**Kick-off: hovering underwater vehicle with manipulator arm**

Our survey crews inspect seabed sites and recover objects from them. Today they hire a vehicle for each job and wait for it. We will build our own: a battery-powered vehicle that hovers, moves ahead, turns and changes depth, with an electric arm and gripper. We need three a year.

**Depth.** 500 m without the arm and 300 m with it, in sea or fresh water, sealed to IP68. With power off it must float slightly light.

**Size.** It travels in a van with the arm off: at most 1.7 m long, 1.2 m wide and 1.2 m high. The ship's crane takes 210 kg, arm included, on one hook.

**Arm.**
- Lifts 12 kg, weighed in water, at full reach.
- Grips at least 0.9 m from its slewing axis and sweeps at least 100° in plan.
- Takes no joint longer than a minute through its range.
- Does not fall or drop its load if power fails.
- Holds T-handles to ISO 13628-8 with a 19 mm bar, and also loose jars and stones.

**Power.** 48 V, 1,440 W at most, with at least 2 kWh on board. A person outside must be able to cut every drive without opening anything.

**Instruments.** We supply the Doppler log, acoustic modem, antenna and locator beacon. Each stands on three M5 screws on a 76 mm circle. The log needs a clear view of the seabed.

**Service.** Our own technicians maintain it on deck with hand tools. They must be able to take the arm off as one unit.

**Cost.** Aim for €120,000 a vehicle in bought and made parts, instruments excluded. At this volume there is no budget for dedicated tooling.

Processes and suppliers are open. Tell me early where targets pull against each other.

The designer's answer:

**What a lift asks of the arm**

Twelve kilograms in water is 118 N. With the grip 0.91 m from the shoulder, that is 107 N m. I estimate 16 kg for the moving arm beyond the shoulder, centred 0.48 m out, and count it dry to be safe: 75 N m more. The shoulder therefore needs about 183 N m. The elbow needs 118 × 0.49 = 58 N m plus about 22 for the forearm and gripper. Pressure is 5 MPa on the vehicle's housings and 3 MPa on the arm.

**Three hulls, so that it stays upright**

A single hull displacing 0.19 m³ within 1.7 m would be 377 mm across. A 240 mm battery housing could then sit only 68 mm below its axis. At an estimated 37 kg, it would lower the centre of mass by 13 mm. An arm would roll such a vehicle over.

I use three slender hulls instead. Two upper ones, 700 mm apart, carry foam and the control housing. The battery hangs 680 mm below them. I estimate 127 mm between the centres of buoyancy and mass.

Two welded pillars of flat-oval aluminium tube join three channel spines. Lifting lugs on the pillars take one sling. With the lift doubled for shock, each lug's eye section carries 190 × 9.81 / 160 mm² = 12 MPa. The sling's slant and the boom's welded 4 mm wall under the lug matter more, and have to be worked out before release.

**Four thrusters, not five**

Two thrusters push ahead and turn the vehicle, and two on the centreline change depth and trim pitch. A fifth would add sideways motion, 4.3 kg and another powered branch. The brief does not ask for that motion, so the cost aim decides against it. The thrusters are bought with magnetic couplings and built-in drivers.

**Housings for 500 m**

Control and battery tubes are 240 mm across with a 9 mm wall in 6061-T6. Hoop stress is 2 × 5 × 120² / (120² − 111²) = 69 MPa, and up to 78 MPa where seal lands or the battery tube's band grooves leave 8 mm. Even an endless 8 mm tube would buckle only at 69,000 / 3.56 × (8/115)³ = 6.5 MPa. A stainless control tube of equal buckling strength would be 6 mm thick and weigh 15 kg against 7.5.

Caps seal on two O-rings each. Their 24 mm floors see about 1.24 × 5 × (116/24)² = 145 MPa as plain plate. Ports and tapped holes raise that locally, so the caps need a proof test.

Hull foam is ordered at 400 kg/m³ for 500 m, and arm foam at 250 kg/m³ for 300 m. Four steel weights on the keel come off for fresh water.

**Screws instead of geared joints**

The same 0.12 N m motor, driving the shoulder directly through a 70% efficient gearhead, would need about 2,200:1, a brake and a rotating seal. I make slew, shoulder and elbow triangles with a linear actuator as one side. A Tr12 × 2 screw has a lead angle of 3.3° against about 6° of friction, so it holds without current.

At 35% screw efficiency, a 66:1 gearhead gives 6.1 kN at the shoulder and 51:1 gives 4.7 kN at the other two.

| Joint | Needed | Rated at its worst angle |
|---|---|---|
| Shoulder | 183 N m | 260 N m |
| Elbow | 80 N m | 100 N m |
| Slew, vehicle heeled 30° | 102 N m | 110 N m |

At 300 m the water pushes each 20 mm rod in with 0.94 kN, so an extending 51:1 actuator keeps 3.77 kN. On the shortest levers, 24.4 and 27.8 mm, that leaves 92 N m at the elbow, still enough, and 105 at the slew. There the arm stands 30° off dead aft, so heel asks only 102 × cos 30° = 88.

Two 51100 bearings take each screw's thrust both ways. A floating coupling keeps that thrust off the gearhead.

The shoulder actuator's eye sits midway between side plates 74.6 mm apart, and its 16 mm pin bends to 3,050 × 37.3 / 399 = 285 MPa, to which the water's push on the rod adds 44; at the motor's 5 A peak the sum is 400. Annealed 316 would yield, so pins are turned from strain-hardened bar of 550 MPa. Polymer bushes, lubricated by the water, turn on them.

**A wrist that the sea pushes inward**

At 300 m, water pushes the 32 mm spindle with 2.4 kN, and the jaw drive adds 2.2 kN. A back-to-back pair of 7205 B bearings takes both. The motor gives 0.12 × 79 × 0.7 × 48/18 = 17.7 N m, rated at 16.

The jaw's push rod runs through the hollow spindle, so the wrist turns endlessly and no cable crosses it.

**Holding by shape**

Each jaw presses with 30 N m / 0.096 m = 310 N. At a friction of 0.2, two jaws hold 124 N, barely the load. So the jaws have grooves for the T-bar and slots for its stem, and curved fingers hook under loose objects. A self-locking Tr10 × 2 screw keeps the grip.

**Power and leads**

Six 370 Wh modules feed a 30 A fuse and a contactor. A magnetic switch on the battery cap opens the contactor. Four thrusters and the arm could together ask for more than 1,440 W, so the computer limits the sum.

Boards for the arm sit in a bottle in the payload bay. Motor leads run outside, with loops at the moving joints. Holes on the leads' way pass a 20 mm plug, so leads can be changed without cutting them.

**Making three a year**

Nothing is cast or moulded to order. Frames and plates are laser-cut, housings and pins turned, and acetal and foam routed. That asks for flat profiles with cutter-sized inside corners.

Parts are shared to save set-ups. Both main housings share one turned cap, drilled for ports where they are needed, and one size of O-ring. All three actuators share one barrel, bearing block and gland; cans, rods and gearmotors come in two lengths.

**Building and servicing**

The pillars are welded and anodised before any plastic goes in. Spines and thrusters follow, then the closed control housing, foam, payload bay and battery. Each rack comes out with its cap, once its housing is unclamped and taken off the vehicle; the control housing's front cap is opened and unplugged first.

In the arm's base, yoke and upper arm, pins go into one plate of the fork and guide the second plate on. The finished arm hangs from four M8 screws, and comes off with those and its plugs.

**Check against the brief**

- **500 m and 300 m, IP68:** to be tested. Tube stresses are low; the caps and wrist seals need proof.
- **Floats light, sea and fresh water:** to be tested with the arm empty, missed with the arm off or fully loaded. I estimate 190 kg against 191 kg displaced in the sea. With the arm off it floats too light, and needs ballast that isn't in the model yet. Without power, a gripped 12 kg load sinks it: here two targets collide. Either a drop weight of over 11 kg in water, with foam to carry it, has to be worked out, or the buyer must say how the vehicle is then recovered.
- **Size, arm off:** met, at 1,502 × 1,020 × 1,046 mm over ribs, ears and modem.
- **210 kg on one hook:** to be weighed. The figure is 169 kg with foam at 150 kg/m³, and about 190 kg with the ordered grades, less than a tenth under the limit. A drop weight with its foam would add about 20 kg and use that up.
- **12 kg at full reach:** met by the arm's drives. Abeam, the load alone heels the vehicle: 117 N m against 237 N m × sin(heel) gives about 30°, to which the arm's own weight adds and from which the load's low place takes, and no thruster resists roll. Heavy lifts belong aft, on the centreline, where the heave thrusters must carry the load and hold the pitch. To keep level, the rear one then needs 118 × (0.83 + 0.6) / 1.2 = 141 N, and more for the stretched arm's own weight. It lifts in reverse, with the lower hull's end in its jet, so its pull is to be tested that way, and a stronger one chosen if it falls short. Is it enough for the buyer that full loads are lifted only aft? Level lifts abeam would take thrusters against roll.
- **Reach 0.9 m:** met, 0.99 m at the grip.
- **Sweep 100°:** met, 120°, from 30° to port of dead aft round to abeam on the starboard side.
- **One minute a joint:** met; the slowest is the shoulder at 36 s.
- **Holds without power:** met for slew, shoulder, elbow and jaws. The wrist misses it, with only gear and seal friction. It can turn a full load only if that hangs within 136 mm of its axis. Without current such a load turns it back, since a gearhead that is 70% efficient forwards passes about 2 − 1/0.7 = 57% backwards. The wrist motor must get a brake that closes without current; its torque, room and wiring have to be worked out.
- **T-handles and loose objects:** the 19 mm bar is met; jars and stones are to be tested.
- **48 V, 1,440 W, 2 kWh:** met, with 2.22 kWh. Full thrust and full arm power cannot run together.
- **Outside stop:** met.
- **Instruments:** mountings met, the log's clear view missed. The arm blocks it when it stretches aft near the centreline, which is also where heavy lifts go. The log must move to the port hull's nose, which the arm does not sweep; its room beside the spine's end and the control housing's leads, its beams past the payload bay and the lowered arm, and the trim, have to be worked out.
- **Deck service, arm off as a unit:** met.
- **€120,000 and no dedicated tooling:** not costed; that takes suppliers' quotes. Tooling is met, as nothing is cast or moulded to order. Four bought thrusters, shared housing caps, common actuator parts and tool-free processes serve the cost aim.

There are no joint encoders. The three actuator joints find zero at their stroke ends after each start.

**What comes next**

The model that follows still has the wrist and the log as they were. Its release waits for the brake, the log's new place, the other open points above and the buyer's answers on lifts abeam and recovery under load.

design.py (build123d, millimetres) builds the pieces and their assembly, and ends with product, the parts list, where each made piece names the folder of its shop programs. Its other words: bodies: what moves as one, the first standing still; joins: how the copies of a body hold; joints: a tree, each at 0 in the pose drawn; loops: pins that close a linkage; couples: gears, screws, belts and cables; cables: drawn only; order: each copy with the way it comes from, and how far; show: about six seconds of the product at work; stands: false if it is held, hung or bolted down; yearly: how many are made in a year; spec: the ratings, loads, sizes and flows of such a product; drives: what moves each axis; tools: tool points with their payload; balances: it walks, flies, swims or balances. Part 1 of 5:

FILE: design.py
"""The nose points to -y and starboard is -x."""

import math
from functools import cache

from build123d import *


# ---------------------------------------------------------------- pose
SLEW, SHOULDER, ELBOW, ROLL, JAW = 85, 20, 87, 75, 23
SLEW_RANGE, SHOULDER_RANGE, ELBOW_RANGE, JAW_RANGE = (-30, 90), (6, 96), (20, 150), (0, 34)

# ---------------------------------------------------------------- frame
LOW = 1160  # lower hull's axis above the pool floor
UP = LOW + 680  # upper hulls' axes
HULL_X, PILLAR_Y = 350, 280
SPINE_W, SPINE_H, SPINE_T = 100, 40, 5
SPINE_GAP = 125  # from a hull's axis to the tips of its spine's legs
SPINE_BACK = SPINE_GAP + SPINE_H
SPINE_BOLT = 22  # from the spine's back
UPPER_SPINE_Y, LOWER_SPINE_Y = (-660, 470), (-545, 600)
CHORD, THICK, TUBE_WALL, COPE = 120, 40, 4, 12  # flat-oval pillar tube
PAD_T, PAD_L, PAD_BOLT, FOOT_BOLT = 8, 190, 78, 28
BEAM_Z = UP - SPINE_BACK + SPINE_BOLT
BEAM_L = 2 * (HULL_X - SPINE_W / 2 - PAD_T)
POST_Z = LOW + SPINE_BACK + PAD_T
CABLE_HOLE, WING_HOLE_X, LANES, CABLE_SLOT = 24, 50, (-28, 0, 28), 40  # every hole passes a lead's 20 mm plug, and the pillars have a lane for each of three leads
TETHER_Y, TETHER_DROP, TETHER_CLAMP, TETHER_BOLTS = -370, 14, (37, 30, 27), 20  # DIN 3015 group 1a
BOOM_W, BOOM_H, BOOM_Y = 40, 60, 235
BOOM_Z = BEAM_Z + THICK / 2 + BOOM_H / 2
DUCT_D, DUCT_L, PROP_D, POD_D, POD_L = 216, 85, 182, 76, 170
STEM_OUT, STEM_AHEAD, THRUSTER_BOLTS = 110, 80, (64, 36)
SURGE_X, SURGE_Z, HEAVE_Y = 250, UP - 335, 600
ANODE_Y, ANODE_PITCH = (-450, 500), 50
BUTTON_D, BUTTON_T, BUTTON_STUD, BUTTON_SEAT = 16, 10, 6, 7  # an anode on each link and housing that plastic keeps from the frame's; their seats and threads are left bare
WEIGHT, WEIGHT_STEP, WEIGHT_PITCH, BOOM_HOLE = (88, 94, 20), 91, 60, 12
KEEL_SEATS, HULL_SEATS, CLINCH = 4, 2, (8.7, 0.9, 11, 4)  # for trim weights; the clinch nuts' shank and body

# ---------------------------------------------------------------- upper hulls
HULL_D, RING_T, RING_SPLIT, EAR_X, EAR_H = 290, 25, 1, 151, 22
NOSE_Y, MID_Y, TAIL_Y = -505, -112, 425  # ring faces toward the middle of the hull
CRADLE_SCREW = 30
DISC_T, PORT_DISCS, DISC_FLAT, TIE_AT = 93, 3, 113, 93
STARBOARD_STACK, FOAM_SPACER = ((2, 6), (1, 2)), (20, 62)  # from the tail: so many spacers, then so many discs
BLOCK_FOAM_T, BAY_CENTRE, BAY_R, FLANK_SLICES, FLANK_TOP = 99, (-72, -36), 86, 4, 65  # the foam behind and beside the control housing
TAIL_FOAM_T, TAIL_RODS = 75, [(15, -60), (170, 0)]
RIB_T, NOSE_L, TAIL_L = 20, 235, 285
RIB_X, RIB_TOP, RIB_BOTTOM = SPINE_W / 2 + RIB_T / 2, 120, -114
HOOP_BOLT_Y = (-560, -610)
SHELF, SHELF_T, SHELF_SCREW, SENSOR_PCD = 100, 12, 30, 76
MODEM_Y, TAIL_SENSOR_Y = -660, 530

# ---------------------------------------------------------------- pressure housings
MAIN = dict(d=240, bore=222, land=224, flange=12, boss=0, spigot=22, floor=12, cord=3.53, lead=1, screw=4, screws=6, jack=5, ports=65, probe=105.5)
BOTTLE = dict(d=120, bore=104, land=106, flange=10, boss=4, spigot=18, floor=4, cord=2.5, lead=0.7, screw=3, screws=4, jack=4, ports=28, probe=47.5)
PORTS, PORT_D, PORT_PITCH = 7, 12.7, 1.27  # 1/2-20 UNF
PROBE, PROBE_SOCKET = (16, 6, 3), (34, -4)  # the leak probes
CONTROL_L, BATTERY_L, BOTTLE_L = 426, 566, 322
CONTROL_Y, BATTERY_Y = -91, 468  # rear ends of the tubes
RACK_T, RACK_R, RACK_W, RACK_FLANGE, RACK_SCREW_Y, RACK_SCREW_Z = 5, 7.5, 150, 36, (20, 55), 24
BATTERY_RACK_L, CONTROL_RACK_L, RUNNER_T, SOCKET_L = 515, 340, 10, 34
MODULE, MODULE_X, MODULE_BOLT = (135, 150, 70), 153, 45
BAND_W, BAND_T, BAND_R, BAND_STRAIGHT, BAND_Y = 50, 3, 6, 5, (65, 395)
BAND_SEAT, BAND_GAP, BAND_LUG, BAND_BOLT = 1, 8, 25, 17  # a groove in the tube, and the lugs underneath that a bolt draws together
BAND_EAR = 10  # beyond its bolt, so that the band goes into the tumbler
BAND_HOLES, BAND_HOLE_D, BAND_HOLE_FIRST, BAND_HOLE_STEP = 6, 16, 30, 20
BOARD_D, BOARD_T, BOARD_PCD, STANDOFF = 92, 1.6, 78, 35
POWER_BOARD, POWER_HOLES, POWER_X = (130, 100), (120, 90), 145
BUS_SOCKET, MOTOR_SOCKET, LINK_SOCKET, CAMERA_SOCKET, BUS_PITCH, SOCKET_H = (0, -25), (25, 12), (-24, 14), (25, 12), 12, 10
BATTERY_SOCKET, BRANCH_SOCKET, BRANCH_PITCH, SERIAL_SOCKET = (-54, 0), (-32, 16), 15, (50, 34)
ARM_SOCKET, COMPUTER_SOCKET, LOOK_SOCKET, PAYLOAD_COMPUTER = (-6, -24), (14, 14), (21, -14), (56, 62, 180)
COMPUTER_X, CONVERTER_X, CONTACTOR_X = 268, 48, 55
COMPUTER, CONVERTER, SMALL_CONVERTER, ATTITUDE = (96, 90, 70), (61, 112, 22), (60, 40, 15), (58, 58, 24)
COMPUTER_HOLES, ATTITUDE_HOLES, CONVERTER_HOLES, SMALL_CONVERTER_HOLES, CONTACTOR_HOLES = (80, 74), (46, 46), (50, 100), (50, 0), (0, 90)

# ---------------------------------------------------------------- payload bay
FRAME_T, FRAME_W, FRAME_BOTTOM, HORN_X = 15, 220, 108, 68
FRONT_FRAME_Y, REAR_FRAME_Y = -511, -235  # rear faces
BOTTLE_Z, BOTTLE_SCREW = (-40, 84), 20
SLAB_T, SLAB_ROD, MOUNT_X = 87, (86, 22), 98

# ---------------------------------------------------------------- keel's tail
KEEL_BOLT_Y, KEEL_RIB_Y, LOG_AT = (505, 575), (490, 595, 740), (660, -75)  # the ribs' front end, leg and tip; the middle of the Doppler log's shelf

# ---------------------------------------------------------------- arm
PLATE_T, PLAY = 10, 0.3
PIN_D, PIN_FIT, PIN_HEAD_D, PIN_HEAD_T = 16, 0.04, 22, 3
PIN_FLOAT = 0.5  # a pin is that much longer than its fork, so that its washer seats on the pin and never pinches the fork
BUSH_D, BUSH_L, BUSH_FLANGE_D, BUSH_FLANGE_T, BUSH_PRESS = 18, 9, 24, 1, 0.05
EYE_W, EYE_R = 20, 14
FORK = EYE_W / 2 + BUSH_FLANGE_T + PLAY  # half the gap of a fork round an eye
YOKE_HALF = 26
SIDE_HALF = YOKE_HALF + PLATE_T + BUSH_FLANGE_T + PLAY  # half the gap between the side plates
BASE_HALF = 45
SLEW_Y, BASE_Z = -160, LOW - FRAME_BOTTOM - PLATE_T - BASE_HALF
SLEW_TAIL, SLEW_CRANK = (-55, -450), (36, 49)
BASE_SPACERS, STUD_L, STUD_OUT = [(38, -137), (38, -250), (38, -374), (-100, -400)], 45, 29
WEB_X, WEB_TOP, WEB_BOTTOM, WEB_EDGE = 12, 74, 34, 10  # its screws
BLOCK_X, BLOCK_H = (-30, 32), BASE_HALF - BUSH_FLANGE_T - PLAY
CHEEK_SCREWS = (40, 64)
SHOULDER_AT, LIFT_TAIL = (80, -125), (138, -80)  # on the yoke: outward, up
UPPER_L, TIP, HEEL = 443, (519, 110), (-41, -74)  # on the upper arm: along, up
TIES, CLAD_SCREWS, CLAD_T = [(112, 2), (236, 12), (360, 28)], [(86, -35), (213, -21), (391, 72)], 15
ELBOW_CRANK, FORE_OFFSET = (58, 1), 83  # on the forearm: along, outward
TONGUE_X, TONGUE_L, TONGUE_SCREWS = (-43, 19), 22, (-33, -12, 9)
CAMERA_D, CAMERA_L, CAMERA_AT, CAMERA_TURN, CAMERA_SCREW = 42, 160, (92, -218), -35, 29
LOOK_AT, LOOK_TILT, LOOK_SCREWS = (-118, -300, 5), 35, (-25, 10)  # the work camera, beside the base and tilted aft from straight down
CLEAT, CLEAT_SCREWS, LEAD_PITCH, WEB_CLEAT_AT, YOKE_CLEAT_AT = (46, 15, 18), 38, 7, (65, -21.5), (66, -4)  # they hold the slew loop at both ends

# linear actuators, along z from the tail pin
BARREL_D, BARREL_BORE, FLANGE_D, FLANGE_PCD, COLLAR_D, COLLAR_PCD = 50, 42, 68, 59, 56, 49
SHORT_CAN, LONG_CAN, CAN_TAIL, CAN_FLOOR, CAN_PORT, CAN_FLANGE = 172, 203, 24, 46, 35, 8
CAN_FLAT, CAN_FLAT_W, CAN_POCKET = 21, 17, 18
BLOCK_T, SPIGOT, BARREL_L, BARREL_FLANGE, COLLAR_L, GLAND_T = 6, 12, 185, 10, 16, 12
BLOCK_FRONT, GLAND_SPIGOT = 35, 32  # the stroke's stops; the gland's lies under a degree beyond each joint's range
THRUST, THRUST_SEAT, BLOCK_WEB, SCREW_BUSH = (10, 24, 9), 24.5, (14, 22), 14  # two 51100 and a bush
MOUNT_L, MOUNT_PCD, MOTOR_D, MOTOR_PCD = 18, 33, 32, 26
COUPLING_D, COUPLING_L, COUPLING_Z, SHAFT_D, KEY_W, KEY_SEAT, KEY_WAY = 16, 24, -2, 8, 3, 2.2, 5.4  # the DIN 6885 section of the next shaft size, for the reversing torque
END_FLOAT = 1  # of coupling and key between the shafts' shoulders, whose gap strays by 0.2
GEARMOTORS = {"Actuator": (43, 40, 42), "Shoulder": (43, 40, 56), "Wrist": (48, 32, 74), "Jaw": (51, 30, 42)}  # gearhead's length, motor's diameter and length
ROD_D, SHORT_ROD, LONG_ROD, EYE_NECK = 20, 156, 191, 20
NUT_D, NUT_L, GUIDE_T, LEAD, BEARING_NUT, ROD_BORE = 28, 12, 6, 2, 6.5, 118
SEAL_FIT = 0.06  # H8/f7, off the spigot

# forearm and gripper, along z from the elbow
FORE_D, FORE_BORE, FORE_COLLAR, FORE_PCD, FORE_CAP_T = 110, 100, 118, 109, 10
FORE_REAR, FORE_FRONT, NECK_D, NECK_END = 82, 294, 64, 326
FORE_PORTS, FORE_TEST_R = [(32, -20), (32, 20)], 37  # the anode and the port for the leak test stand opposite each other
ANGLE_PORT, ANGLE_SPIGOT, ANGLE_FLANGE, ANGLE_PITCH = 12, 8, 3, 20  # the right-angle connectors' seat, with a lead-in for their O-ring
FLOAT_W, FLOAT_GAP, FLOAT_OUT, FLOAT_IN, FLOAT_L, FLOAT_R = 126, 1, 102, 64, 93, 8
BEARINGS_Z, GEAR_PLATE_Z, JAW_PLATE_Z, DRIVE_PLATE_T, WRIST_BEARING = 278, 243, 180, 6, (25, 52, 15)
WRIST_SHIM, WHEEL_PILOT = (42, 52, 0.1), 2.5  # the shim is chosen to suit the bearings' widths, and the wheel's pilot never bottoms on the spindle, so that all four rings are clamped
POST_R, POST_ANGLES, RETAINER_PCD, SPINDLE_PCD, PALM_PCD = 42, (70, 180, 290), 61, 18, 42
GEAR_MODULE, WHEEL_TEETH, PINION_TEETH, GEAR_Z, GEAR_W, BACKLASH = 1, 48, 18, 259, 12, 0.08
GEAR_CENTRES = GEAR_MODULE * (WHEEL_TEETH + PINION_TEETH) / 2
JOURNAL_D, JOURNAL_BUSH, WHEEL_DOWEL = 8, (10, 8), (4, 12)
WHEEL_SLIP, CHEEK_SLIP, CHEEK_SLOT = 4.05, 4.02, 1  # the dowels' holes in the pieces that are pushed onto them, and the travel in the cheek's slot
INDEX_AT, INDEX_GAP, INDEX_L, MAGNET, INDEX_WAY, INDEX_HOLE = (0, 19.5), 1, 25, (4, 3), (-5, 30), 10  # the wrist's index
CARRIER_Z, CARRIER_L, SWIVEL_Z, SWIVEL_W, JAW_LEAD = 202, 38, 226, 11, 2  # with the jaws shut
SWIVEL_RACE = (2, 6.25, 5.25)  # shoulder's width and radius, raceway's radius
PALM_Z, PALM_T, PALM_L, PALM_SCREW = 335, 12, 110, 36
JAW_PIVOT, JAW_LEVER, JAW_L, JAW_GROOVE = (42, 389), (-29, -4.5), 116, 96
JAW_HALF = SIDE_HALF - BUSH_FLANGE_T - PLAY
LINK_L, LINK_T, LINK_R, CROSS_PIN, CROSS_RISE, DOWEL = 20, 10, 6.5, 8, 17, 6
FINGER_T, FINGER_SCREWS = 12, [(-13, 40), (-17, 66)]
FINGER_STAGGER, FINGER_TIP, HANDLE_D, STEM_SLOT = 15, (-75, 277), 19, (20, 10)  # the hooked tips pass each other; T-handle to ISO 13628-8
AMPHORA_AT, AMPHORA_TILT, AMPHORA_ROLL, AMPHORA_BELLY = 617.5, 30, 25, 320

PIN_BAR = "strain-hardened bar, ASTM A276 316 condition B, Rp0.2 550 MPa at least, with certificate 3.1; no annealed bar"
HULL_FOAM = "epoxy composite foam, 400 kg/m3, rated for 500 m"
ARM_FOAM = "closed-cell PVC foam of class HCP 50, 250 kg/m3, rated for 300 m, crushing at 50 bar at least"

# ---------------------------------------------------------------- shop sizes
PITCH = {3: 0.5, 4: 0.7, 5: 0.8, 6: 1, 8: 1.25, 12: 1.75}
CLEAR = {3: 3.4, 4: 4.5, 5: 5.5, 6: 6.6, 8: 9}
GROOVE = {2: (1.6, 2.7), 2.5: (2, 3.3), 3.53: (2.8, 4.8)}  # O-ring cord: depth, width
X, Y, Z = Vector(1, 0, 0), Vector(0, 1, 0), Vector(0, 0, 1)
FROM_TOP, FROM_BASE = (Align.CENTER, Align.CENTER, Align.MAX), (Align.CENTER, Align.CENTER, Align.MIN)
SIDES = (-1, 1)


# ================================================================ sketches and features
def sin(angle):
    return math.sin(math.radians(angle))


def cos(angle):
    return math.cos(math.radians(angle))


def spot(point, normal=Z, x=None):
    """A place on a face; its z points out of the face."""
    normal = Vector(normal)
    return Plane(point, x_dir=x if x is not None else Y if abs(normal.X) > 0.9 else X if abs(normal.X) < 1e-9 else Z.cross(normal), z_dir=normal).location


def circle_of(count, diameter, z=0, normal=Z, start=0):
    return [spot((diameter / 2 * cos(start + 360 * k / count), diameter / 2 * sin(start + 360 * k / count), z), normal) for k in range(count)]


def grid_of(pitches, z=0, normal=Z, centre=(0, 0)):
    xs, ys = ([-p / 2, p / 2] if p else [0] for p in pitches)
    return [spot((centre[0] + x, centre[1] + y, z), normal) for x in xs for y in ys]


def on_top(points, z, normal=Z):
    return [spot((*point, z), normal) for point in points]


def behind(spots, depth):
    """The same holes on a face that lies deeper."""
    return [s * Pos(0, 0, -depth) for s in spots]


def opposite(spots, depth):
    """The far ends of through holes."""
    return [s * Pos(0, 0, -depth) * Rot(180, 0, 0) for s in spots]


def half(points):
    """A turned part's half section, from (radius, z)."""
    return Face(Wire.make_polygon([(r, 0, z) for r, z in points]))


def outline(corners):
    """A face from corners (x, y) or (x, y, radius)."""
    points, ends, edges = [Vector(*c[:2]) for c in corners], [], []
    for k, corner in enumerate(corners):
        radius, here = corner[2] if len(corner) > 2 else 0, points[k]
        a, b = (points[k - 1] - here).normalized(), (points[(k + 1) % len(points)] - here).normalized()
        angle = a.get_angle(b) / 2
        back = radius * cos(angle) / sin(angle)
        ends.append((here + a * back, here + (a + b).normalized() * (radius / sin(angle) - radius) if radius else None, here + b * back))
    for k, (start, middle, end) in enumerate(ends):
        if (start - ends[k - 1][2]).length > 1e-6:
            edges.append(Edge.make_line(ends[k - 1][2], start))
        if middle is not None:
            edges.append(Edge.make_three_point_arc(start, middle, end))
    face = Face(Wire(edges))
    return face if face.normal_at().Z > 0 else -face


def belt(circles):
    """A face whose edge runs anticlockwise round circles (x, y, radius); a negative radius is a hollow."""
    headings = []
    for (x, y, r), (x2, y2, r2) in zip(circles, circles[1:] + circles[:1]):
        headings.append(math.degrees(math.atan2(y2 - y, x2 - x) - math.asin((r2 - r) / math.hypot(x2 - x, y2 - y))))
    rim = lambda c, heading: Vector(c[0] + c[2] * sin(heading), c[1] - c[2] * cos(heading))
    edges = []
    for k, circle in enumerate(circles):
        before, after = headings[k - 1], headings[k]
        turn = (after - before) % 360 if circle[2] > 0 else -((before - after) % 360)
        if circle[2]:
            edges.append(Edge.make_three_point_arc(rim(circle, before), rim(circle, before + turn / 2), rim(circle, after)))
        edges.append(Edge.make_line(rim(circle, after), rim(circles[(k + 1) % len(circles)], after)))
    return Face(Wire(edges))


def mirrored(corners):
    """The corners of the +x side, followed by those of the other."""
    return corners + [(-c[0], *c[1:]) for c in reversed(corners)]


def eased(sketch, inside, outside=0):
    """The sketch with the cutter's radius in its inside corners, and its sharp outside corners rounded."""
    face = sketch.face()
    for radius, hollow in ((inside, True), (outside, False)):
        corners = []
        for vertex in face.vertices() if radius else []:
            here = Vector(vertex)
            ways = [e.tangent_at(t) * (1 - 2 * t) for e in face.edges() for t in (0, 1) if (e @ t - here).length < 1e-5]
            if len(ways) == 2 and ways[0].get_angle(ways[1]) < 170 and face.is_inside(here + (ways[0] + ways[1]).normalized() * 0.1) != hollow:
                corners.append(vertex)
        face = face.fillet_2d(radius, corners) if corners else face
    return face


def rod(diameter, start, end, mode=Mode.ADD, at=(0, 0)):
    with Locations((*at, start)):
        Cylinder(diameter / 2, end - start, align=FROM_BASE, mode=mode)


def drill(diameter, depth, spots):
    with Locations(*spots):
        Cylinder(diameter / 2, depth, align=FROM_TOP, mode=Mode.SUBTRACT)


def tap(size, depth, spots, pitch=None):
    """Blind tapped holes, drilled two pitches deeper than the thread."""
    pitch = pitch or PITCH[size]
    drill(size, depth, spots)
    drill(round(size - pitch, 1), depth + 2 * pitch, spots)


def sink(size, depth, spots):
    """Clearance holes, countersunk for ISO 10642."""
    drill(CLEAR[size], depth, spots)
    with Locations(*spots):
        Cone(CLEAR[size] / 2, 1.12 * size, 1.12 * size - CLEAR[size] / 2, align=FROM_TOP, mode=Mode.SUBTRACT)


def anode_seat(place):
    tap(5, BUTTON_SEAT, [place])


def angle_screws(port):
    """A right-angle connector's flange lies across its lead."""
    return [port * s for s in grid_of((0, ANGLE_PITCH))]


def ream(diameter, depth, spots, lead=0.5):
    """Through holes to H7, with a lead-in at both ends."""
    drill(diameter, depth, spots)
    with Locations(*spots, *opposite(spots, depth)):
        Cone(diameter / 2, diameter / 2 + lead, lead, align=FROM_TOP, mode=Mode.SUBTRACT)


def ream_blind(diameter, depth, spots):
    """Blind holes to H7, with the point of the drill before."""
    drill(diameter, depth, spots)
    with Locations(*behind(spots, depth)):
        Cone(0, (diameter - 0.3) / 2, 0.3 * (diameter - 0.3), align=FROM_TOP, mode=Mode.SUBTRACT)


def groove(diameter, cord, z, inside=False):
    """An O-ring's groove, centred on z, in a spigot or a bore of that diameter."""
    depth, width = GROOVE[cord]
    a, b = diameter / 2, diameter / 2 + (depth if inside else -depth)
    revolve(half([(a, z - width / 2), (b, z - width / 2), (b, z + width / 2), (a, z + width / 2)]), Axis.Z, mode=Mode.SUBTRACT)


def sleeve(outer, bore, length, edge=0.3, lead=0):
    with BuildPart() as part:
        b = outer / 2
        revolve(half([(0, 0), (b - edge, 0), (b, edge), (b, length - edge), (b - edge, length), (0, length)]), Axis.Z)
        if lead:
            ream(bore, length, [Pos(0, 0, length)], lead)
        else:
            drill(bore, length, [Pos(0, 0, length)])
    return part.part


# ================================================================ welded pillars and spines
def oval_tube(length):
    """Flat-oval tube along z, its chord along x."""
    with BuildPart() as part:
        with BuildSketch():
            SlotOverall(CHORD, THICK)
            SlotOverall(CHORD - 2 * TUBE_WALL, THICK - 2 * TUBE_WALL, mode=Mode.SUBTRACT)
        extrude(amount=length)
    return part.part


def coped_tube(length):
    """The same, with its far end coped to the flank of a tube that crosses it."""
    with BuildPart() as part:
        add(oval_tube(length + COPE))
        with BuildSketch(Plane.XZ):
            with Locations((0, length + THICK / 2)):
                SlotOverall(CHORD, THICK)
        extrude(amount=THICK, both=True, mode=Mode.SUBTRACT)
    return part.part


POST_L = BEAM_Z - THICK / 2 - POST_Z
WING_L = SURGE_X - STEM_OUT - PAD_T - THICK / 2
BOOM_L = HEAVE_Y - STEM_OUT - PAD_T - BOOM_Y


@cache
def make_post():
    return coped_tube(POST_L)


@cache
def make_wing():
    with BuildPart() as part:
        add(coped_tube(WING_L))
        drill(CABLE_HOLE, THICK, [spot((0, THICK / 2, WING_L + THICK / 2 - WING_HOLE_X), Y)])  # the thruster's lead above, a drain below
    return part.part


@cache
def make_beam():
    with BuildPart() as part:
        add(oval_tube(BEAM_L))
        drill(CABLE_HOLE, TUBE_WALL, [spot((x, -THICK / 2, BEAM_L / 2), -Y) for x in LANES])  # into the post
    return part.part


@cache
def make_boom():
    with BuildPart() as part:
        with BuildSketch():
            RectangleRounded(BOOM_W, BOOM_H, TUBE_WALL)
            Rectangle(BOOM_W - 2 * TUBE_WALL, BOOM_H - 2 * TUBE_WALL, mode=Mode.SUBTRACT)
        extrude(amount=BOOM_L)
        drill(CLEAR[6], BOOM_W, [spot((BOOM_W / 2, -TETHER_DROP, -TETHER_Y - BOOM_Y + side * TETHER_BOLTS / 2), X) for side in SIDES])  # the tether's clamp
    return part.part


def pad(length, width, size, bolts, lanes=(0,)):
    with BuildPart() as part:
        with BuildSketch():
            RectangleRounded(length, width, 8)
        extrude(amount=PAD_T)
        drill(CLEAR[size], PAD_T, grid_of(bolts, PAD_T))
        drill(CABLE_HOLE, PAD_T, on_top([(x, 0) for x in lanes], PAD_T))  # cables, and the way that the tube floods
    return part.part


@cache
def make_foot_pad():
    return pad(PAD_L, SPINE_W, 8, (2 * PAD_BOLT, 2 * FOOT_BOLT), LANES)


@cache
def make_beam_pad():
    return pad(PAD_L, THICK + 16, 8, (2 * PAD_BOLT, 0), LANES)


@cache
def make_wing_pad():
    return pad(CHORD + 12, 84, 6, THRUSTER_BOLTS[::-1])


@cache
def make_boom_pad():
    return pad(BOOM_H + 12, 84, 6, THRUSTER_BOLTS[::-1])


LUG_EYE = 30


@cache
def make_lifting_lug():
    with BuildPart() as part:
        extrude(belt([(-35, 0, 0), (35, 0, 0), (0, LUG_EYE, 20)]), PAD_T)
        drill(20, PAD_T, on_top([(0, LUG_EYE)], PAD_T))
    return part.part


def channel(ends):
    """A spine along x, its back on z = 0."""
    a, b = SPINE_W / 2, SPINE_W / 2 - SPINE_T
    with BuildPart() as part:
        with BuildSketch(Plane.YZ.offset(ends[0])):
            add(outline(mirrored([(a, 0), (a, SPINE_H), (b, SPINE_H), (b, SPINE_T)])))
        extrude(amount=ends[1] - ends[0])
    return part.part


def in_legs(stations):
    return [spot((y, side * SPINE_W / 2, SPINE_BOLT), Y * side) for y in stations for side in SIDES]


def in_back(stations, pitch=0):
    return [s for y in stations for s in grid_of((0, pitch), 0, -Z, (y, 0))]


def spine_holes(diameter, spots, lead=0.5):
    """Through a spine's wall, with the outer edge broken."""
    drill(diameter, SPINE_T, spots)
    with Locations(*spots):
        Cone(diameter / 2, diameter / 2 + lead, lead, align=FROM_TOP, mode=Mode.SUBTRACT)


RING_Y = (NOSE_Y - RING_T / 2, MID_Y - RING_T / 2, TAIL_Y + RING_T / 2)
FRAME_Y = (FRONT_FRAME_Y - FRAME_T / 2, REAR_FRAME_Y - FRAME_T / 2)
PILLARS = (-PILLAR_Y, PILLAR_Y)
PAD_BOLT_Y = [y + side * PAD_BOLT for y in PILLARS for side in SIDES]
FRONT_LANES, REAR_LANES = ([y + lane for lane in LANES] for y in PILLARS)
LANE_Y = FRONT_LANES + REAR_LANES
ANODE_BOLT_Y = [y + side * ANODE_PITCH / 2 for y in ANODE_Y for side in SIDES]
KEEL_SEAT_Y, HULL_SEAT_Y = ([(k - (count - 1) / 2) * WEIGHT_STEP for k in range(count)] for count in (KEEL_SEATS, HULL_SEATS))


@cache
def make_trim_weight():
    """Lies on a spine's back in the open, and comes off with two screws: on the keel it sets the lift, under an upper spine the heel too"""
    with BuildPart() as part:
        with BuildSketch():
            RectangleRounded(*WEIGHT[:2], 6)
        extrude(amount=WEIGHT[2])
        drill(CLEAR[6], WEIGHT[2], grid_of((0, WEIGHT_PITCH), WEIGHT[2]))
    return part.part


@cache
def make_upper_spine():
    with BuildPart() as part:
        add(channel(UPPER_SPINE_Y))
        spine_holes(CLEAR[8], in_legs(PAD_BOLT_Y))
        spine_holes(CABLE_HOLE, in_legs(LANE_Y))
        drill(CLEAR[6], SPINE_T, in_legs(HOOP_BOLT_Y) + in_back(RING_Y, 2 * CRADLE_SCREW))
        drill(CLINCH[0], SPINE_T, in_back(HULL_SEAT_Y, WEIGHT_PITCH))
    return part.part


@cache
def make_lower_spine():
    with BuildPart() as part:
        add(channel(LOWER_SPINE_Y))
        drill(CLEAR[8], SPINE_T, in_back(PAD_BOLT_Y, 2 * FOOT_BOLT))
        spine_holes(CABLE_HOLE, in_back(LANE_Y))
        drill(CLEAR[6], SPINE_T, in_legs(FRAME_Y + BAND_Y + KEEL_BOLT_Y) + in_back(ANODE_BOLT_Y))  # the anodes' seats are left bare
        drill(CLINCH[0], SPINE_T, in_back(KEEL_SEAT_Y, WEIGHT_PITCH))
    return part.part


# ================================================================ upper hulls
EAR_SCREWS = [spot((side * EAR_X, EAR_H, RING_T / 2), Y) for side in SIDES]
UPPER_TIES, LOWER_TIES = ([(side * TIE_AT, way * TIE_AT) for side in SIDES] for way in (1, -1))
DISC_TIES, OUTER_TIES = UPPER_TIES + LOWER_TIES[:1], [UPPER_TIES[0], LOWER_TIES[0]]  # a disc's x points inboard
CABLE_WAY = SPINE_BOLT - SPINE_BACK  # height of the cables in an upper spine


@cache
def make_strap():
    with BuildPart() as part:
        with BuildSketch(mode=Mode.PRIVATE) as shape:
            Circle(HULL_D / 2)
            Rectangle(2 * EAR_X + 18, 2 * EAR_H)
            Circle(MAIN["d"] / 2, mode=Mode.SUBTRACT)
            split(bisect_by=Plane((0, RING_SPLIT / 2, 0), z_dir=Y))
        extrude(eased(shape.sketch, 3.2), RING_T, dir=Z)
        drill(CLEAR[6], EAR_H, EAR_SCREWS)
        drill(CLEAR[8], RING_T, on_top(UPPER_TIES, RING_T))
        sink(6, RING_T, grid_of((2 * RIB_X, 0), RING_T, centre=(0, RIB_TOP)))
    return part.part


@cache
def make_cradle():
    tongue = SPINE_W / 2 - SPINE_T - 4
    with BuildPart() as part:
        with BuildSketch(mode=Mode.PRIVATE) as shape:
            Circle(HULL_D / 2)
            Rectangle(2 * EAR_X + 18, 2 * EAR_H)
            split(bisect_by=Plane((0, PLAY - SPINE_GAP, 0), z_dir=Y))
            Rectangle(2 * tongue, SPINE_BACK - SPINE_T, align=(Align.CENTER, Align.MAX))
            Circle(MAIN["d"] / 2, mode=Mode.SUBTRACT)
            split(bisect_by=Plane((0, -RING_SPLIT / 2, 0), z_dir=-Y))
        extrude(eased(shape.sketch, 3.2), RING_T, dir=Z)
        drill(6, EAR_H, behind(EAR_SCREWS, EAR_H + RING_SPLIT / 2))
        with BuildSketch(), Locations((0, CABLE_WAY + 2)):
            SlotOverall(CABLE_SLOT, CABLE_HOLE)
        extrude(amount=RING_T, mode=Mode.SUBTRACT)
        drill(CLEAR[8], RING_T, on_top(LOWER_TIES, RING_T))
        sink(6, RING_T, grid_of((2 * RIB_X, 0), RING_T, centre=(0, RIB_BOTTOM)))
        tap(6, 22, [spot((side * CRADLE_SCREW, SPINE_T - SPINE_BACK, RING_T / 2), -Y) for side in SIDES])
    return part.part


NOSE_FACE, TAIL_FACE = NOSE_Y - RING_T, TAIL_Y + RING_T
MODEM_SHELF_Z = SHELF_T / 2 - SPINE_GAP


@cache
def make_nose_hoop():
    band = 25
    with BuildPart() as part:
        extrude(outline([(0, RIB_TOP + 14), (-NOSE_L, RIB_TOP + 8, 150), (-NOSE_L, -SPINE_BACK, 135), (-8, -SPINE_BACK, 6), (-8, -108, 6),
                         (band - NOSE_L, -108, 80), (band - NOSE_L, RIB_TOP - 16, 126), (0, RIB_TOP - 10)]), RIB_T)
        drill(CLEAR[6], RIB_T, on_top([(y - NOSE_FACE, CABLE_WAY) for y in HOOP_BOLT_Y], RIB_T))
        drill(CLEAR[5], RIB_T, grid_of((2 * SHELF_SCREW, 0), RIB_T, centre=(MODEM_Y - NOSE_FACE, MODEM_SHELF_Z)))
        tap(6, 17, [spot((0, RIB_TOP, RIB_T / 2), X)])
    return part.part


RIB_SHELF_SCREWS = grid_of((2 * SHELF_SCREW, 0), RIB_T, centre=(TAIL_SENSOR_Y - TAIL_FACE, 0))


@cache
def make_tail_rib():
    with BuildPart() as part:
        with BuildSketch():
            add(outline([(0, RIB_TOP + 12), (90, RIB_TOP + 4, 100), (TAIL_L, 0, 25), (90, RIB_BOTTOM - 8, 100), (0, RIB_BOTTOM - 10)]))
            add(outline([(28, 18, 8), (205, 18, 8), (82, 98, 60), (28, 102, 8)]), mode=Mode.SUBTRACT)
            add(outline([(28, -18, 8), (205, -18, 8), (82, -96, 60), (28, -98, 8)]), mode=Mode.SUBTRACT)
        extrude(amount=RIB_T)
        drill(CLEAR[5], RIB_T, RIB_SHELF_SCREWS)
        drill(CLEAR[8], RIB_T, on_top(TAIL_RODS, RIB_T))
        tap(6, 17, [spot((0, z, RIB_T / 2), -X) for z in (RIB_TOP, RIB_BOTTOM)])
    return part.part


SHELF_SCREWS = [spot((side * SHELF / 2, end * SHELF_SCREW, SHELF_T / 2), X * side) for side in SIDES for end in SIDES]
SENSOR_SCREWS = circle_of(3, SENSOR_PCD, 0, -Z, 90)


@cache
def make_sensor_shelf():
    with BuildPart() as part:
        with BuildSketch():
            RectangleRounded(SHELF, SHELF, 5)
            Circle(30, mode=Mode.SUBTRACT)
        extrude(amount=SHELF_T)
        drill(CLEAR[5], SHELF_T, SENSOR_SCREWS)
        tap(5, 12, SHELF_SCREWS)
    return part.part


FOAM_EDGE, TRIM_DEPTH, DISC_NOTCH = 5, 35, -SPINE_W / 2 - 3


@cache
def make_foam_disc():
    """Cut away underneath for the spine and the pillars' beams."""
    with BuildPart() as part:
        with BuildSketch(mode=Mode.PRIVATE) as shape:
            Circle(HULL_D / 2)
            with Locations((DISC_NOTCH, -DISC_FLAT)):
                Rectangle(HULL_D, HULL_D, align=(Align.MIN, Align.MAX), mode=Mode.SUBTRACT)
        extrude(eased(shape.sketch, 11, 7), DISC_T, dir=Z)
        chamfer(part.edges().group_by(Axis.Z)[0] + part.edges().group_by(Axis.Z)[-1], FOAM_EDGE)
        drill(CLEAR[8], DISC_T, on_top(DISC_TIES, DISC_T))
    return part.part


@cache
def make_foam_spacer():
    """Stands on a tie rod where the starboard hull goes without a disc, so that both hulls lift alike."""
    return sleeve(FOAM_SPACER[0], CLEAR[8], FOAM_SPACER[1])


def bay_foam(plugs):
    """Carries the control housing's weight; set back on its upper inboard side, where the leads come in"""
    with BuildPart() as part:
        with BuildSketch(mode=Mode.PRIVATE) as shape:
            Circle(HULL_D / 2)
            with Locations(BAY_CENTRE):
                Circle(HULL_D / 2, mode=Mode.INTERSECT)
            with Locations((DISC_NOTCH, HULL_D / 2 if plugs else -DISC_FLAT)):
                Rectangle(HULL_D, HULL_D, align=(Align.MIN, Align.MAX), mode=Mode.SUBTRACT)
            if plugs:
                Circle(BAY_R, mode=Mode.SUBTRACT)
        extrude(eased(shape.sketch, 11, 7), BLOCK_FOAM_T, dir=Z)
        drill(CLEAR[8], BLOCK_FOAM_T, on_top(OUTER_TIES, BLOCK_FOAM_T))
    return part.part


@cache
def make_bay_disc():
    return bay_foam(False)


@cache
def make_bay_crescent():
    """Lies outboard of the control housing's plugs."""
    return bay_foam(True)


FLANK_T = (MID_Y - RING_T - NOSE_Y) / FLANK_SLICES


@cache
def make_flank_foam():
    """Lies on the control tube's outboard side, between its rings"""
    with BuildPart() as part:
        with BuildSketch(mode=Mode.PRIVATE) as shape:
            Circle(HULL_D / 2)
            Circle(MAIN["d"] / 2 + PLAY, mode=Mode.SUBTRACT)
            with Locations((DISC_NOTCH, FLANK_TOP)):
                Rectangle(HULL_D, HULL_D, align=(Align.MAX, Align.MAX), mode=Mode.INTERSECT)
        extrude(eased(shape.sketch, 0, 3), FLANK_T, dir=Z)
        drill(CLEAR[8], FLANK_T, on_top(LOWER_TIES[:1], FLANK_T))
    return part.part


@cache
def make_foam_plug():
    """Fills the port tail ring, between the last disc and the ribs"""
    with BuildPart() as part:
        Cylinder(MAIN["d"] / 2 - PLAY, RING_T, align=FROM_BASE)
    return part.part


@cache
def make_tail_foam():
    """Lies on the outer port tail rib, and makes up for the control housing's weight"""
    with BuildPart() as part:
        extrude(outline([(2, 85, 12), (150, 85, 60), (TAIL_L, 0, 25), (115, -108, 60), (2, -108, 12)]), TAIL_FOAM_T)
        drill(CLEAR[8], TAIL_FOAM_T, on_top(TAIL_RODS, TAIL_FOAM_T))
        drill(12, TAIL_FOAM_T, behind(RIB_SHELF_SCREWS, RIB_T - TAIL_FOAM_T))
    return part.part


@cache
def make_tail_core():
    """Fills the room between the port tail ribs, under and behind the shelf"""
    shelf, under = TAIL_SENSOR_Y - TAIL_FACE + SHELF / 2 + 4, -SHELF_T / 2 - 8
    with BuildPart() as part:
        extrude(outline([(1, under, 6), (shelf, under, 11), (shelf, 94, 8), (TAIL_L - 3, 0, 25), (90, RIB_BOTTOM - 6, 100), (1, RIB_BOTTOM - 7, 6)]), BLOCK_FOAM_T)
        drill(CLEAR[8], BLOCK_FOAM_T, on_top(TAIL_RODS, BLOCK_FOAM_T))
    return part.part


@cache
def make_trim_disc():
    """The foremost disc, with three pockets in its face."""
    with BuildPart() as part:
        add(make_foam_disc())
        with BuildSketch(Plane.XY.offset(DISC_T)):
            with GridLocations(0, 55, 1, 3):
                RectangleRounded(180, 32, 11)
        extrude(amount=-TRIM_DEPTH, mode=Mode.SUBTRACT)
    return part.part


# ================================================================ pressure housings
def end_screws(size, z=0, normal=Z):
    return circle_of(size["screws"], (size["d"] + size["land"]) / 2, z, normal, 180 / size["screws"])


def jacking_holes(size):
    """Screws in these push a cap off its O-rings"""
    return circle_of(3, (size["d"] + size["land"]) / 2, size["flange"])


def cap_anode(size):
    return Pos(0, 0, size["flange"] + size["boss"])


def cap_seals(size):
    return [-size["spigot"] * 0.27, -size["spigot"] * 0.64]


def cap_ports(size):
    return circle_of(PORTS, 2 * size["ports"], size["flange"] + size["boss"], Z, 90)


def probe_seat(size):
    """At the lowest place of a spigot's end, where water gathers first"""
    return spot((0, -size["probe"], -size["spigot"]), -Z)


def housing_tube(size, length):
    """From z = 0 down; each end has a seal land with a lead-in of 18 degrees, whose mouth is wider than the O-rings."""
    outer, bore, land, deep = size["d"] / 2, size["bore"] / 2, size["land"] / 2, size["spigot"] + 3
    end = [(outer, -0.5), (outer - 0.5, 0), (land + size["lead"], 0), (land, -3 * size["lead"]), (land, -deep), (bore, -deep - 2)]
    with BuildPart() as part:
        revolve(half(end + [(r, -length - z) for r, z in reversed(end)]), Axis.Z)
        tap(size["screw"], 10, end_screws(size) + end_screws(size, -length, -Z))
    return part.part


def housing_cap(size):
    """Its flange stands on z = 0, and its spigot, with two O-rings, points down."""
    outer, spigot, top, deep = size["d"] / 2, (size["land"] - SEAL_FIT * 2) / 2, size["flange"], size["spigot"]
    pocket = size["land"] / 2 - (12 if size is MAIN else 9)
    face = [(0, top + size["boss"]), (39.5, top + size["boss"]), (40, top + size["boss"] - 0.5), (40, top)] if size["boss"] else [(0, top)]
    with BuildPart() as part:
        revolve(half(face + [(outer - 0.5, top), (outer, top - 0.5), (outer, 0), (spigot, 0), (spigot, 1 - deep), (spigot - 1, -deep),
                             (pocket, -deep), (pocket, -size["floor"]), (0, -size["floor"])]), Axis.Z)
        for z in cap_seals(size):
            groove(size["land"], size["cord"], z)
        drill(CLEAR[size["screw"]], top, end_screws(size, top))
        drill(size["jack"], top, jacking_holes(size))
    return part.part


RACK_SCREWS = [s for y in RACK_SCREW_Y for s in grid_of((2 * y, 0), -MAIN["floor"], -Z, (0, RACK_SCREW_Z - RACK_T / 2))]
STACK_SCREWS = circle_of(3, BOARD_PCD, -BOTTLE["floor"], -Z, 90)
BOTTLE_SCREWS = grid_of((2 * BOTTLE_SCREW, 0), BOTTLE["flange"] + BOTTLE["boss"])


@cache
def make_control_tube():
    return housing_tube(MAIN, CONTROL_L)


@cache
def make_battery_tube():
    with BuildPart() as part:
        add(housing_tube(MAIN, BATTERY_L))
        for y in BAND_Y:
            with Locations((0, 0, y - BATTERY_Y - BAND_W / 2 - PLAY)):
                add(make_ring(MAIN["d"] - 2 * BAND_SEAT, MAIN["d"] + 1, BAND_W + 2 * PLAY), mode=Mode.SUBTRACT)
    return part.part


@cache
def make_bottle_tube():
    return housing_tube(BOTTLE, BOTTLE_L)


@cache
def make_main_blind_cap():
    return housing_cap(MAIN)


@cache
def make_main_port_cap():
    with BuildPart() as part:
        add(housing_cap(MAIN))
        drill(PORT_D, MAIN["flange"] + MAIN["floor"], cap_ports(MAIN))
        anode_seat(cap_anode(MAIN))
        tap(5, 13, RACK_SCREWS)
        tap(3, 6, [probe_seat(MAIN)])
    return part.part


@cache
def make_bottle_blind_cap():
    with BuildPart() as part:
        add(housing_cap(BOTTLE))
        tap(6, 12, BOTTLE_SCREWS)
    return part.part


@cache
def make_bottle_port_cap():
    with BuildPart() as part:
        add(housing_cap(BOTTLE))
        drill(PORT_D, BOTTLE["flange"] + BOTTLE["boss"] + BOTTLE["floor"], cap_ports(BOTTLE))
        anode_seat(cap_anode(BOTTLE))
        tap(3, 8, STACK_SCREWS)
        tap(3, 6, [probe_seat(BOTTLE)])
    return part.part


def flange_holes(x, normal, pairs=2):
    return [spot((x, side * y, RACK_SCREW_Z), normal) for y in RACK_SCREW_Y[:pairs] for side in SIDES]


def rack(length):
    """A deck along x with a flange bent up at each end. Held by its cap alone, the loaded battery rack bears 80 MPa"""
    t, r, h = RACK_T, RACK_R, RACK_FLANGE
    with BuildPart() as part:
        with BuildSketch(Plane.XZ):
            add(outline([(0, h), (0, 0, r + t), (length, 0, r + t), (length, h), (length - t, h), (length - t, t, r), (t, t, r), (t, h)]))
        extrude(amount=RACK_W / 2, both=True)
        drill(CLEAR[5], t, flange_holes(0, -X) + flange_holes(length, X, 1))
    return part.part


MODULE_XS = [MODULE_X + k * (MODULE[0] + 1) for k in range(3)]
MODULE_BOLTS = [s for x in MODULE_XS for s in grid_of((0, 2 * MODULE_BOLT), RACK_T, centre=(x, 0))]
CONTACTOR_SCREWS = grid_of(CONTACTOR_HOLES, RACK_T, centre=(CONTACTOR_X, 0))
POWER_SCREWS = grid_of(POWER_HOLES, RACK_T, centre=(POWER_X, 0))
CONVERTER_SCREWS = grid_of(CONVERTER_HOLES, RACK_T, centre=(CONVERTER_X, 0)) + grid_of(SMALL_CONVERTER_HOLES, RACK_T, centre=(POWER_X, 0))
COMPUTER_SCREWS = grid_of(COMPUTER_HOLES, RACK_T, centre=(COMPUTER_X, 0))
ATTITUDE_SCREWS = grid_of(ATTITUDE_HOLES, RACK_T, centre=(COMPUTER_X, 0))


@cache
def make_battery_rack():
    with BuildPart() as part:
        add(rack(BATTERY_RACK_L))
        drill(CLEAR[6], RACK_T, MODULE_BOLTS)
        drill(CLEAR[4], RACK_T, CONTACTOR_SCREWS)
    return part.part


@cache
def make_control_rack():
    """The converter sits next to the cap, and its heat reaches the water through 750 mm2 of deck and the flange: 0.7 K/W."""
    with BuildPart() as part:
        add(rack(CONTROL_RACK_L))
        drill(CLEAR[3], RACK_T, CONVERTER_SCREWS + COMPUTER_SCREWS)
        drill(3, RACK_T, POWER_SCREWS)
        sink(3, RACK_T, ATTITUDE_SCREWS)
    return part.part


RACK_SOCKET, RUNNER_PROBE = spot((0, MAIN["ports"], 0), -Z), Pos(0, -MAIN["probe"], RUNNER_T)


@cache
def make_rack_disc():
    """A plastic runner that carries a rack's far end in the tube, a leak probe, and the socket for the far cap's leads"""
    with BuildPart() as part:
        with BuildSketch():
            Circle(MAIN["bore"] / 2 - PLAY)
            with PolarLocations(MAIN["ports"], PORTS - 1, 90 + 360 / PORTS, 360 - 360 / PORTS):
                Circle(22, mode=Mode.SUBTRACT)
        extrude(amount=RUNNER_T)
        drill(CLEAR[5], RUNNER_T, behind(RACK_SCREWS[:2], MAIN["floor"]))
        drill(16, RUNNER_T, [RACK_SOCKET])
        drill(3, RUNNER_T, [RUNNER_PROBE])
    return part.part


BOARD_HOLES = [(BOARD_PCD / 2 * cos(a), BOARD_PCD / 2 * sin(a)) for a in (90, 210, 330)]
BUS_SOCKETS = [(BUS_SOCKET[0] + BUS_PITCH * k, BUS_SOCKET[1]) for k in range(-2, 3)]
BRANCH_SOCKETS = [(BRANCH_SOCKET[0] + BRANCH_PITCH * k, BRANCH_SOCKET[1]) for k in range(6)]


def round_board():
    with BuildPart() as part:
        Cylinder(BOARD_D / 2, BOARD_T, align=FROM_BASE)
        drill(3.2, BOARD_T, on_top(BOARD_HOLES, BOARD_T))
    return part.part


@cache
def make_motor_board():
    return round_board()


@cache
def make_master_board():
    return round_board()


@cache
def make_payload_board():
    return round_board()


@cache
def make_power_board():
    with BuildPart() as part:
        Box(*POWER_BOARD, BOARD_T, align=FROM_BASE)
        drill(3.2, BOARD_T, grid_of(POWER_HOLES, BOARD_T))
    return part.part


# ================================================================ lower hull
BAND_INSIDE = MAIN["d"] / 2 - BAND_SEAT
BAND_ENDS = ((1, SPINE_W / 2, SPINE_BACK - SPINE_BOLT + BAND_EAR), (-1, BAND_GAP / 2, BAND_INSIDE + BAND_LUG))  # the ear beside the spine, and the lug: way, inner face, tip
BAND_HOLE_ANGLES = [BAND_HOLE_FIRST + k * BAND_HOLE_STEP for k in range(BAND_HOLES)]  # from the bottom
DRAW_BOLT = spot((BAND_GAP / 2 + BAND_T, -BAND_INSIDE - BAND_BOLT, 0), X)

def band_angle(face):
    """How far from the upright the band leaves the tube, on its way to an end that stands so far off the middle."""
    reach = BAND_INSIDE + BAND_T + BAND_R
    return math.degrees(math.asin((face + BAND_T + BAND_R) / math.hypot(reach, BAND_STRAIGHT)) + math.atan(BAND_STRAIGHT / reach))


@cache
def make_battery_band():
    """One of a pair; each lies in the tube's groove, which keeps the tube from sliding."""
    r = BAND_INSIDE
    with BuildPart() as part:
        with BuildSketch():
            with BuildLine():
                for way, face, tip in BAND_ENDS:
                    a = band_angle(face)
                    radial, onward = Vector(sin(a), way * cos(a)), Vector(-cos(a), way * sin(a))
                    centre = radial * (r + BAND_T + BAND_R) + onward * BAND_STRAIGHT
                    for radius, bend in ((r, BAND_R + BAND_T), (r + BAND_T, BAND_R)):
                        ThreePointArc((radius, 0), (radial + X).normalized() * radius, radial * radius)
                        Line(radial * radius, centre - radial * bend)
                        ThreePointArc(centre - radial * bend, centre - (radial + X).normalized() * bend, centre - X * bend)
                        Line(centre - X * bend, (centre.X - bend, way * tip))
                    Line((face, way * tip), (face + BAND_T, way * tip))
            make_face()
        extrude(amount=BAND_W / 2, both=True)
        drill(BAND_HOLE_D, BAND_T + 2, [spot(Vector(sin(b), -cos(b)) * (r + BAND_T + 1), (sin(b), -cos(b), 0), Z) for b in BAND_HOLE_ANGLES])
        drill(CLEAR[6], BAND_T, [tongue_screws(0, SPINE_W / 2 + BAND_T)[1], DRAW_BOLT])
    return part.part


TONGUE_HALF, TONGUE_TOP = SPINE_W / 2 - SPINE_T - PLAY, SPINE_BACK - SPINE_T - PLAY


def tongue_screws(z, x=TONGUE_HALF):
    return [spot((side * x, SPINE_BACK - SPINE_BOLT, z), X * side) for side in SIDES]


@cache
def make_battery_saddle():
    with BuildPart() as part:
        with BuildSketch():
            add(outline(mirrored([(TONGUE_HALF - 6, 100), (TONGUE_HALF, SPINE_GAP, 10), (TONGUE_HALF, TONGUE_TOP, 2)])))
            Circle(BAND_INSIDE, mode=Mode.SUBTRACT)
            with Locations((0, -CABLE_WAY - 2)):
                SlotOverall(CABLE_SLOT, CABLE_HOLE, mode=Mode.SUBTRACT)
        extrude(amount=RIB_T)
        tap(6, 19, tongue_screws(RIB_T / 2))
    return part.part


@cache
def make_keel_rib():
    """One of a pair that carries the Doppler log behind the battery, with nothing under it and below the surge thrusters' wash"""
    (front, leg, tip), (y, z) = KEEL_RIB_Y, LOG_AT
    with BuildPart() as part:
        with BuildSketch():
            add(outline([(front, SPINE_BACK, 6), (front, SPINE_GAP, 6), (leg, SPINE_GAP, 10), (leg, z - 16, 16), (tip - 20, z - 16, 16), (tip, 50, 50), (leg + 15, SPINE_BACK, 40)]))
            add(outline([(leg + 26, z + 16, 10), (tip - 43, z + 16, 10), (tip - 28, 41, 30), (leg + 26, 120, 10)]), mode=Mode.SUBTRACT)
        extrude(amount=RIB_T)
        drill(CLEAR[6], RIB_T, on_top([(at, SPINE_BACK - SPINE_BOLT) for at in KEEL_BOLT_Y], RIB_T))
        drill(CLEAR[5], RIB_T, grid_of((2 * SHELF_SCREW, 0), RIB_T, centre=(y, z)))
    return part.part


FRAME_BOTTLE_SCREWS = [(side * BOTTLE_SCREW, z) for z in BOTTLE_Z for side in SIDES]


def payload_frame():
    a, notch = FRAME_W / 2, SPINE_W / 2 + PLAY
    with BuildPart() as part:
        with BuildSketch():
            add(outline(mirrored([(a, -FRAME_BOTTOM, 3), (a, 112, 8), (HORN_X, 134), (HORN_X, SPINE_BACK, 8), (notch, SPINE_BACK), (notch, SPINE_GAP - 8)])))
            for side in SIDES:
                for low, high in ((-82, 0), (44, 96)):
                    add(outline([(side * x, z, 5) for x, z in ((74, low), (a - 13, low), (a - 13, high - 5), (74, high))]), mode=Mode.SUBTRACT)
        extrude(amount=FRAME_T)
        drill(CLEAR[8], FRAME_T, grid_of((2 * SLAB_ROD[0], 0), FRAME_T, centre=(0, SLAB_ROD[1])))
        drill(CLEAR[6], HORN_X - notch, tongue_screws(FRAME_T / 2, HORN_X))
        tap(8, 17, [spot((side * MOUNT_X, -FRAME_BOTTOM, FRAME_T / 2), -Y) for side in SIDES])
    return part.part


@cache
def make_front_frame():
    with BuildPart() as part:
        add(payload_frame())
        with BuildSketch():
            with Locations(*[(0, z) for z in BOTTLE_Z]):
                Circle(BOTTLE["d"] / 2 + 0.3)
            with Locations((0, sum(BOTTLE_Z) / 2)):
                Rectangle(60, 30)
        extrude(amount=FRAME_T, mode=Mode.SUBTRACT)
    return part.part


@cache
def make_rear_frame():
    with BuildPart() as part:
        add(payload_frame())
        drill(CLEAR[6], FRAME_T, on_top(FRAME_BOTTLE_SCREWS, FRAME_T))
        drill(60, FRAME_T, on_top([(0, sum(BOTTLE_Z) / 2)], FRAME_T))
    return part.part


SLAB_EDGE = [(FRAME_W / 2 - 2, 4 - FRAME_BOTTOM, 10), (FRAME_W / 2 - 2, 104, 14), (62, SPINE_GAP - 3)]


@cache
def make_payload_foam():
    """Lies along one flank of the two bottles."""
    with BuildPart() as part:
        with BuildSketch():
            add(outline([(40, 4 - FRAME_BOTTOM), *SLAB_EDGE, (40, SPINE_GAP - 3)]))
            with Locations(*[(0, z) for z in BOTTLE_Z]):
                Circle(BOTTLE["d"] / 2 + 0.5, mode=Mode.SUBTRACT)
        extrude(amount=SLAB_T)
        drill(CLEAR[8], SLAB_T, on_top([SLAB_ROD], SLAB_T))
    return part.part


@cache
def make_payload_end_foam():
    """Fills the bay's whole section behind the rear frame, with room for the heads of the bottles' screws."""
    with BuildPart() as part:
        extrude(outline(mirrored(SLAB_EDGE)), BLOCK_FOAM_T)
        drill(CLEAR[8], BLOCK_FOAM_T, grid_of((2 * SLAB_ROD[0], 0), BLOCK_FOAM_T, centre=(0, SLAB_ROD[1])))
        drill(12, BLOCK_FOAM_T, on_top(FRAME_BOTTLE_SCREWS, BLOCK_FOAM_T))
    return part.part


# ================================================================ arm: base and yoke
MOUNT_SCREWS = [(side * MOUNT_X, y - SLEW_Y) for y in FRAME_Y for side in SIDES]
WEB_Y = FRAME_Y[1] - SLEW_Y
WEB_TOP_SCREWS, WEB_BOTTOM_SCREWS = ([(x, WEB_Y) for x in (WEB_X, end)] for end in (WEB_TOP, WEB_BOTTOM))
CAMERA_PLACE = Pos(*CAMERA_AT) * Rot(0, 0, CAMERA_TURN)  # x along the camera
CAMERA_SCREWS = [CAMERA_PLACE * Pos(0, side * CAMERA_SCREW) for side in SIDES]
BRACKET_SCREWS = [(LOOK_AT[0] + FRAME_T / 2, LOOK_AT[1] + y) for y in LOOK_SCREWS]


@cache
def make_top_plate():
    a, rear, front = MOUNT_X + 4, MOUNT_SCREWS[2][1], MOUNT_SCREWS[0][1]
    with BuildPart() as part:
        with BuildSketch():
            add(belt([(0, 0, 30), (-a, rear + 8, 16), (-a, BASE_SPACERS[3][1], 16), (*SLEW_TAIL, 22), (a, front, 16), (a, rear + 8, 16)]))
            add(outline([(-88, -95, 12), (12, -95, 12), (12, -205, 12), (-88, -205, 12)]), mode=Mode.SUBTRACT)
            add(outline([(-88, -228, 12), (12, -228, 12), (12, -330, 12), (-88, -330, 12)]), mode=Mode.SUBTRACT)
        extrude(amount=PLATE_T)
        ream(PIN_D, PLATE_T, on_top([(0, 0), SLEW_TAIL], PLATE_T))
        sink(8, PLATE_T, on_top(BASE_SPACERS + WEB_TOP_SCREWS, PLATE_T))
        drill(CLEAR[8], PLATE_T, on_top(MOUNT_SCREWS, PLATE_T))
        drill(6, PLATE_T, behind(CAMERA_SCREWS, -PLATE_T))
        drill(CLEAR[6], PLATE_T, on_top(BRACKET_SCREWS, PLATE_T))
    return part.part


@cache
def make_bottom_plate():
    with BuildPart() as part:
        with BuildSketch():
            add(belt([(0, 0, 30), (-60, -70, -28), (-58, -140, 14), (-100, -350, -28),
                      (*BASE_SPACERS[3], 16), (*SLEW_TAIL, 22), (*BASE_SPACERS[2], 16), (*BASE_SPACERS[0], 16)]))
            add(outline([(-48, -140, 12), (16, -140, 12), (16, -240, 12), (-48, -240, 12)]), mode=Mode.SUBTRACT)
            add(outline([(-48, -262, 12), (16, -262, 12), (16, -365, 12), (-48, -390, 12)]), mode=Mode.SUBTRACT)
        extrude(amount=PLATE_T)
        ream(PIN_D, PLATE_T, on_top([(0, 0), SLEW_TAIL], PLATE_T))
        drill(CLEAR[8], PLATE_T, on_top(BASE_SPACERS + WEB_BOTTOM_SCREWS, PLATE_T))
    return part.part


def spacer(diameter, length, size, depth):
    r = diameter / 2
    with BuildPart() as part:
        revolve(half([(0, 0), (r - 0.5, 0), (r, 0.5), (r, length - 0.5), (r - 0.5, length), (0, length)]), Axis.Z)
        tap(size, depth, [spot((0, 0, length)), spot((0, 0, 0), -Z)])
    return part.part


@cache
def make_base_spacer():
    return spacer(20, 2 * BASE_HALF, 8, 18)


WEB_CLEAT, WEB_ANODE = spot((*WEB_CLEAT_AT, FRAME_T / 2), X, Y), Pos(30, 0, FRAME_T)


def cleat_screws(place):
    return [place * s for s in grid_of((CLEAT_SCREWS, 0))]


@cache
def make_base_web():
    """Stands under the rear frame, and carries the slew pin's sideways push from the bottom plate up to it"""
    inner, top, edge = WEB_X - WEB_EDGE, WEB_TOP + WEB_EDGE, WEB_CLEAT_AT[0]
    with BuildPart() as part:
        extrude(outline([(inner, -BASE_HALF), (edge, -BASE_HALF), (edge, 5, 6), (top, BASE_HALF - 24, 10), (top, BASE_HALF), (inner, BASE_HALF)]), FRAME_T)
        tap(8, 18, [spot((x, BASE_HALF, FRAME_T / 2), Y) for x, _ in WEB_TOP_SCREWS] + [spot((x, -BASE_HALF, FRAME_T / 2), -Y) for x, _ in WEB_BOTTOM_SCREWS])
        tap(4, 9, cleat_screws(WEB_CLEAT))
        anode_seat(WEB_ANODE)
    return part.part


@cache
def make_camera_saddle():
    r = CAMERA_D / 2
    with BuildPart() as part:
        with BuildSketch():
            add(outline(mirrored([(CAMERA_SCREW + 8, r - 1), (CAMERA_SCREW + 8, -r - 7, 2)])))
            Circle(r, mode=Mode.SUBTRACT)
            Rectangle(2 * r, r, align=(Align.CENTER, Align.MIN), mode=Mode.SUBTRACT)
        extrude(amount=FRAME_T / 2, both=True)
        drill(CLEAR[6], 2 * r + 6, [spot((side * CAMERA_SCREW, -r - 7, 0), -Y) for side in SIDES])
    return part.part
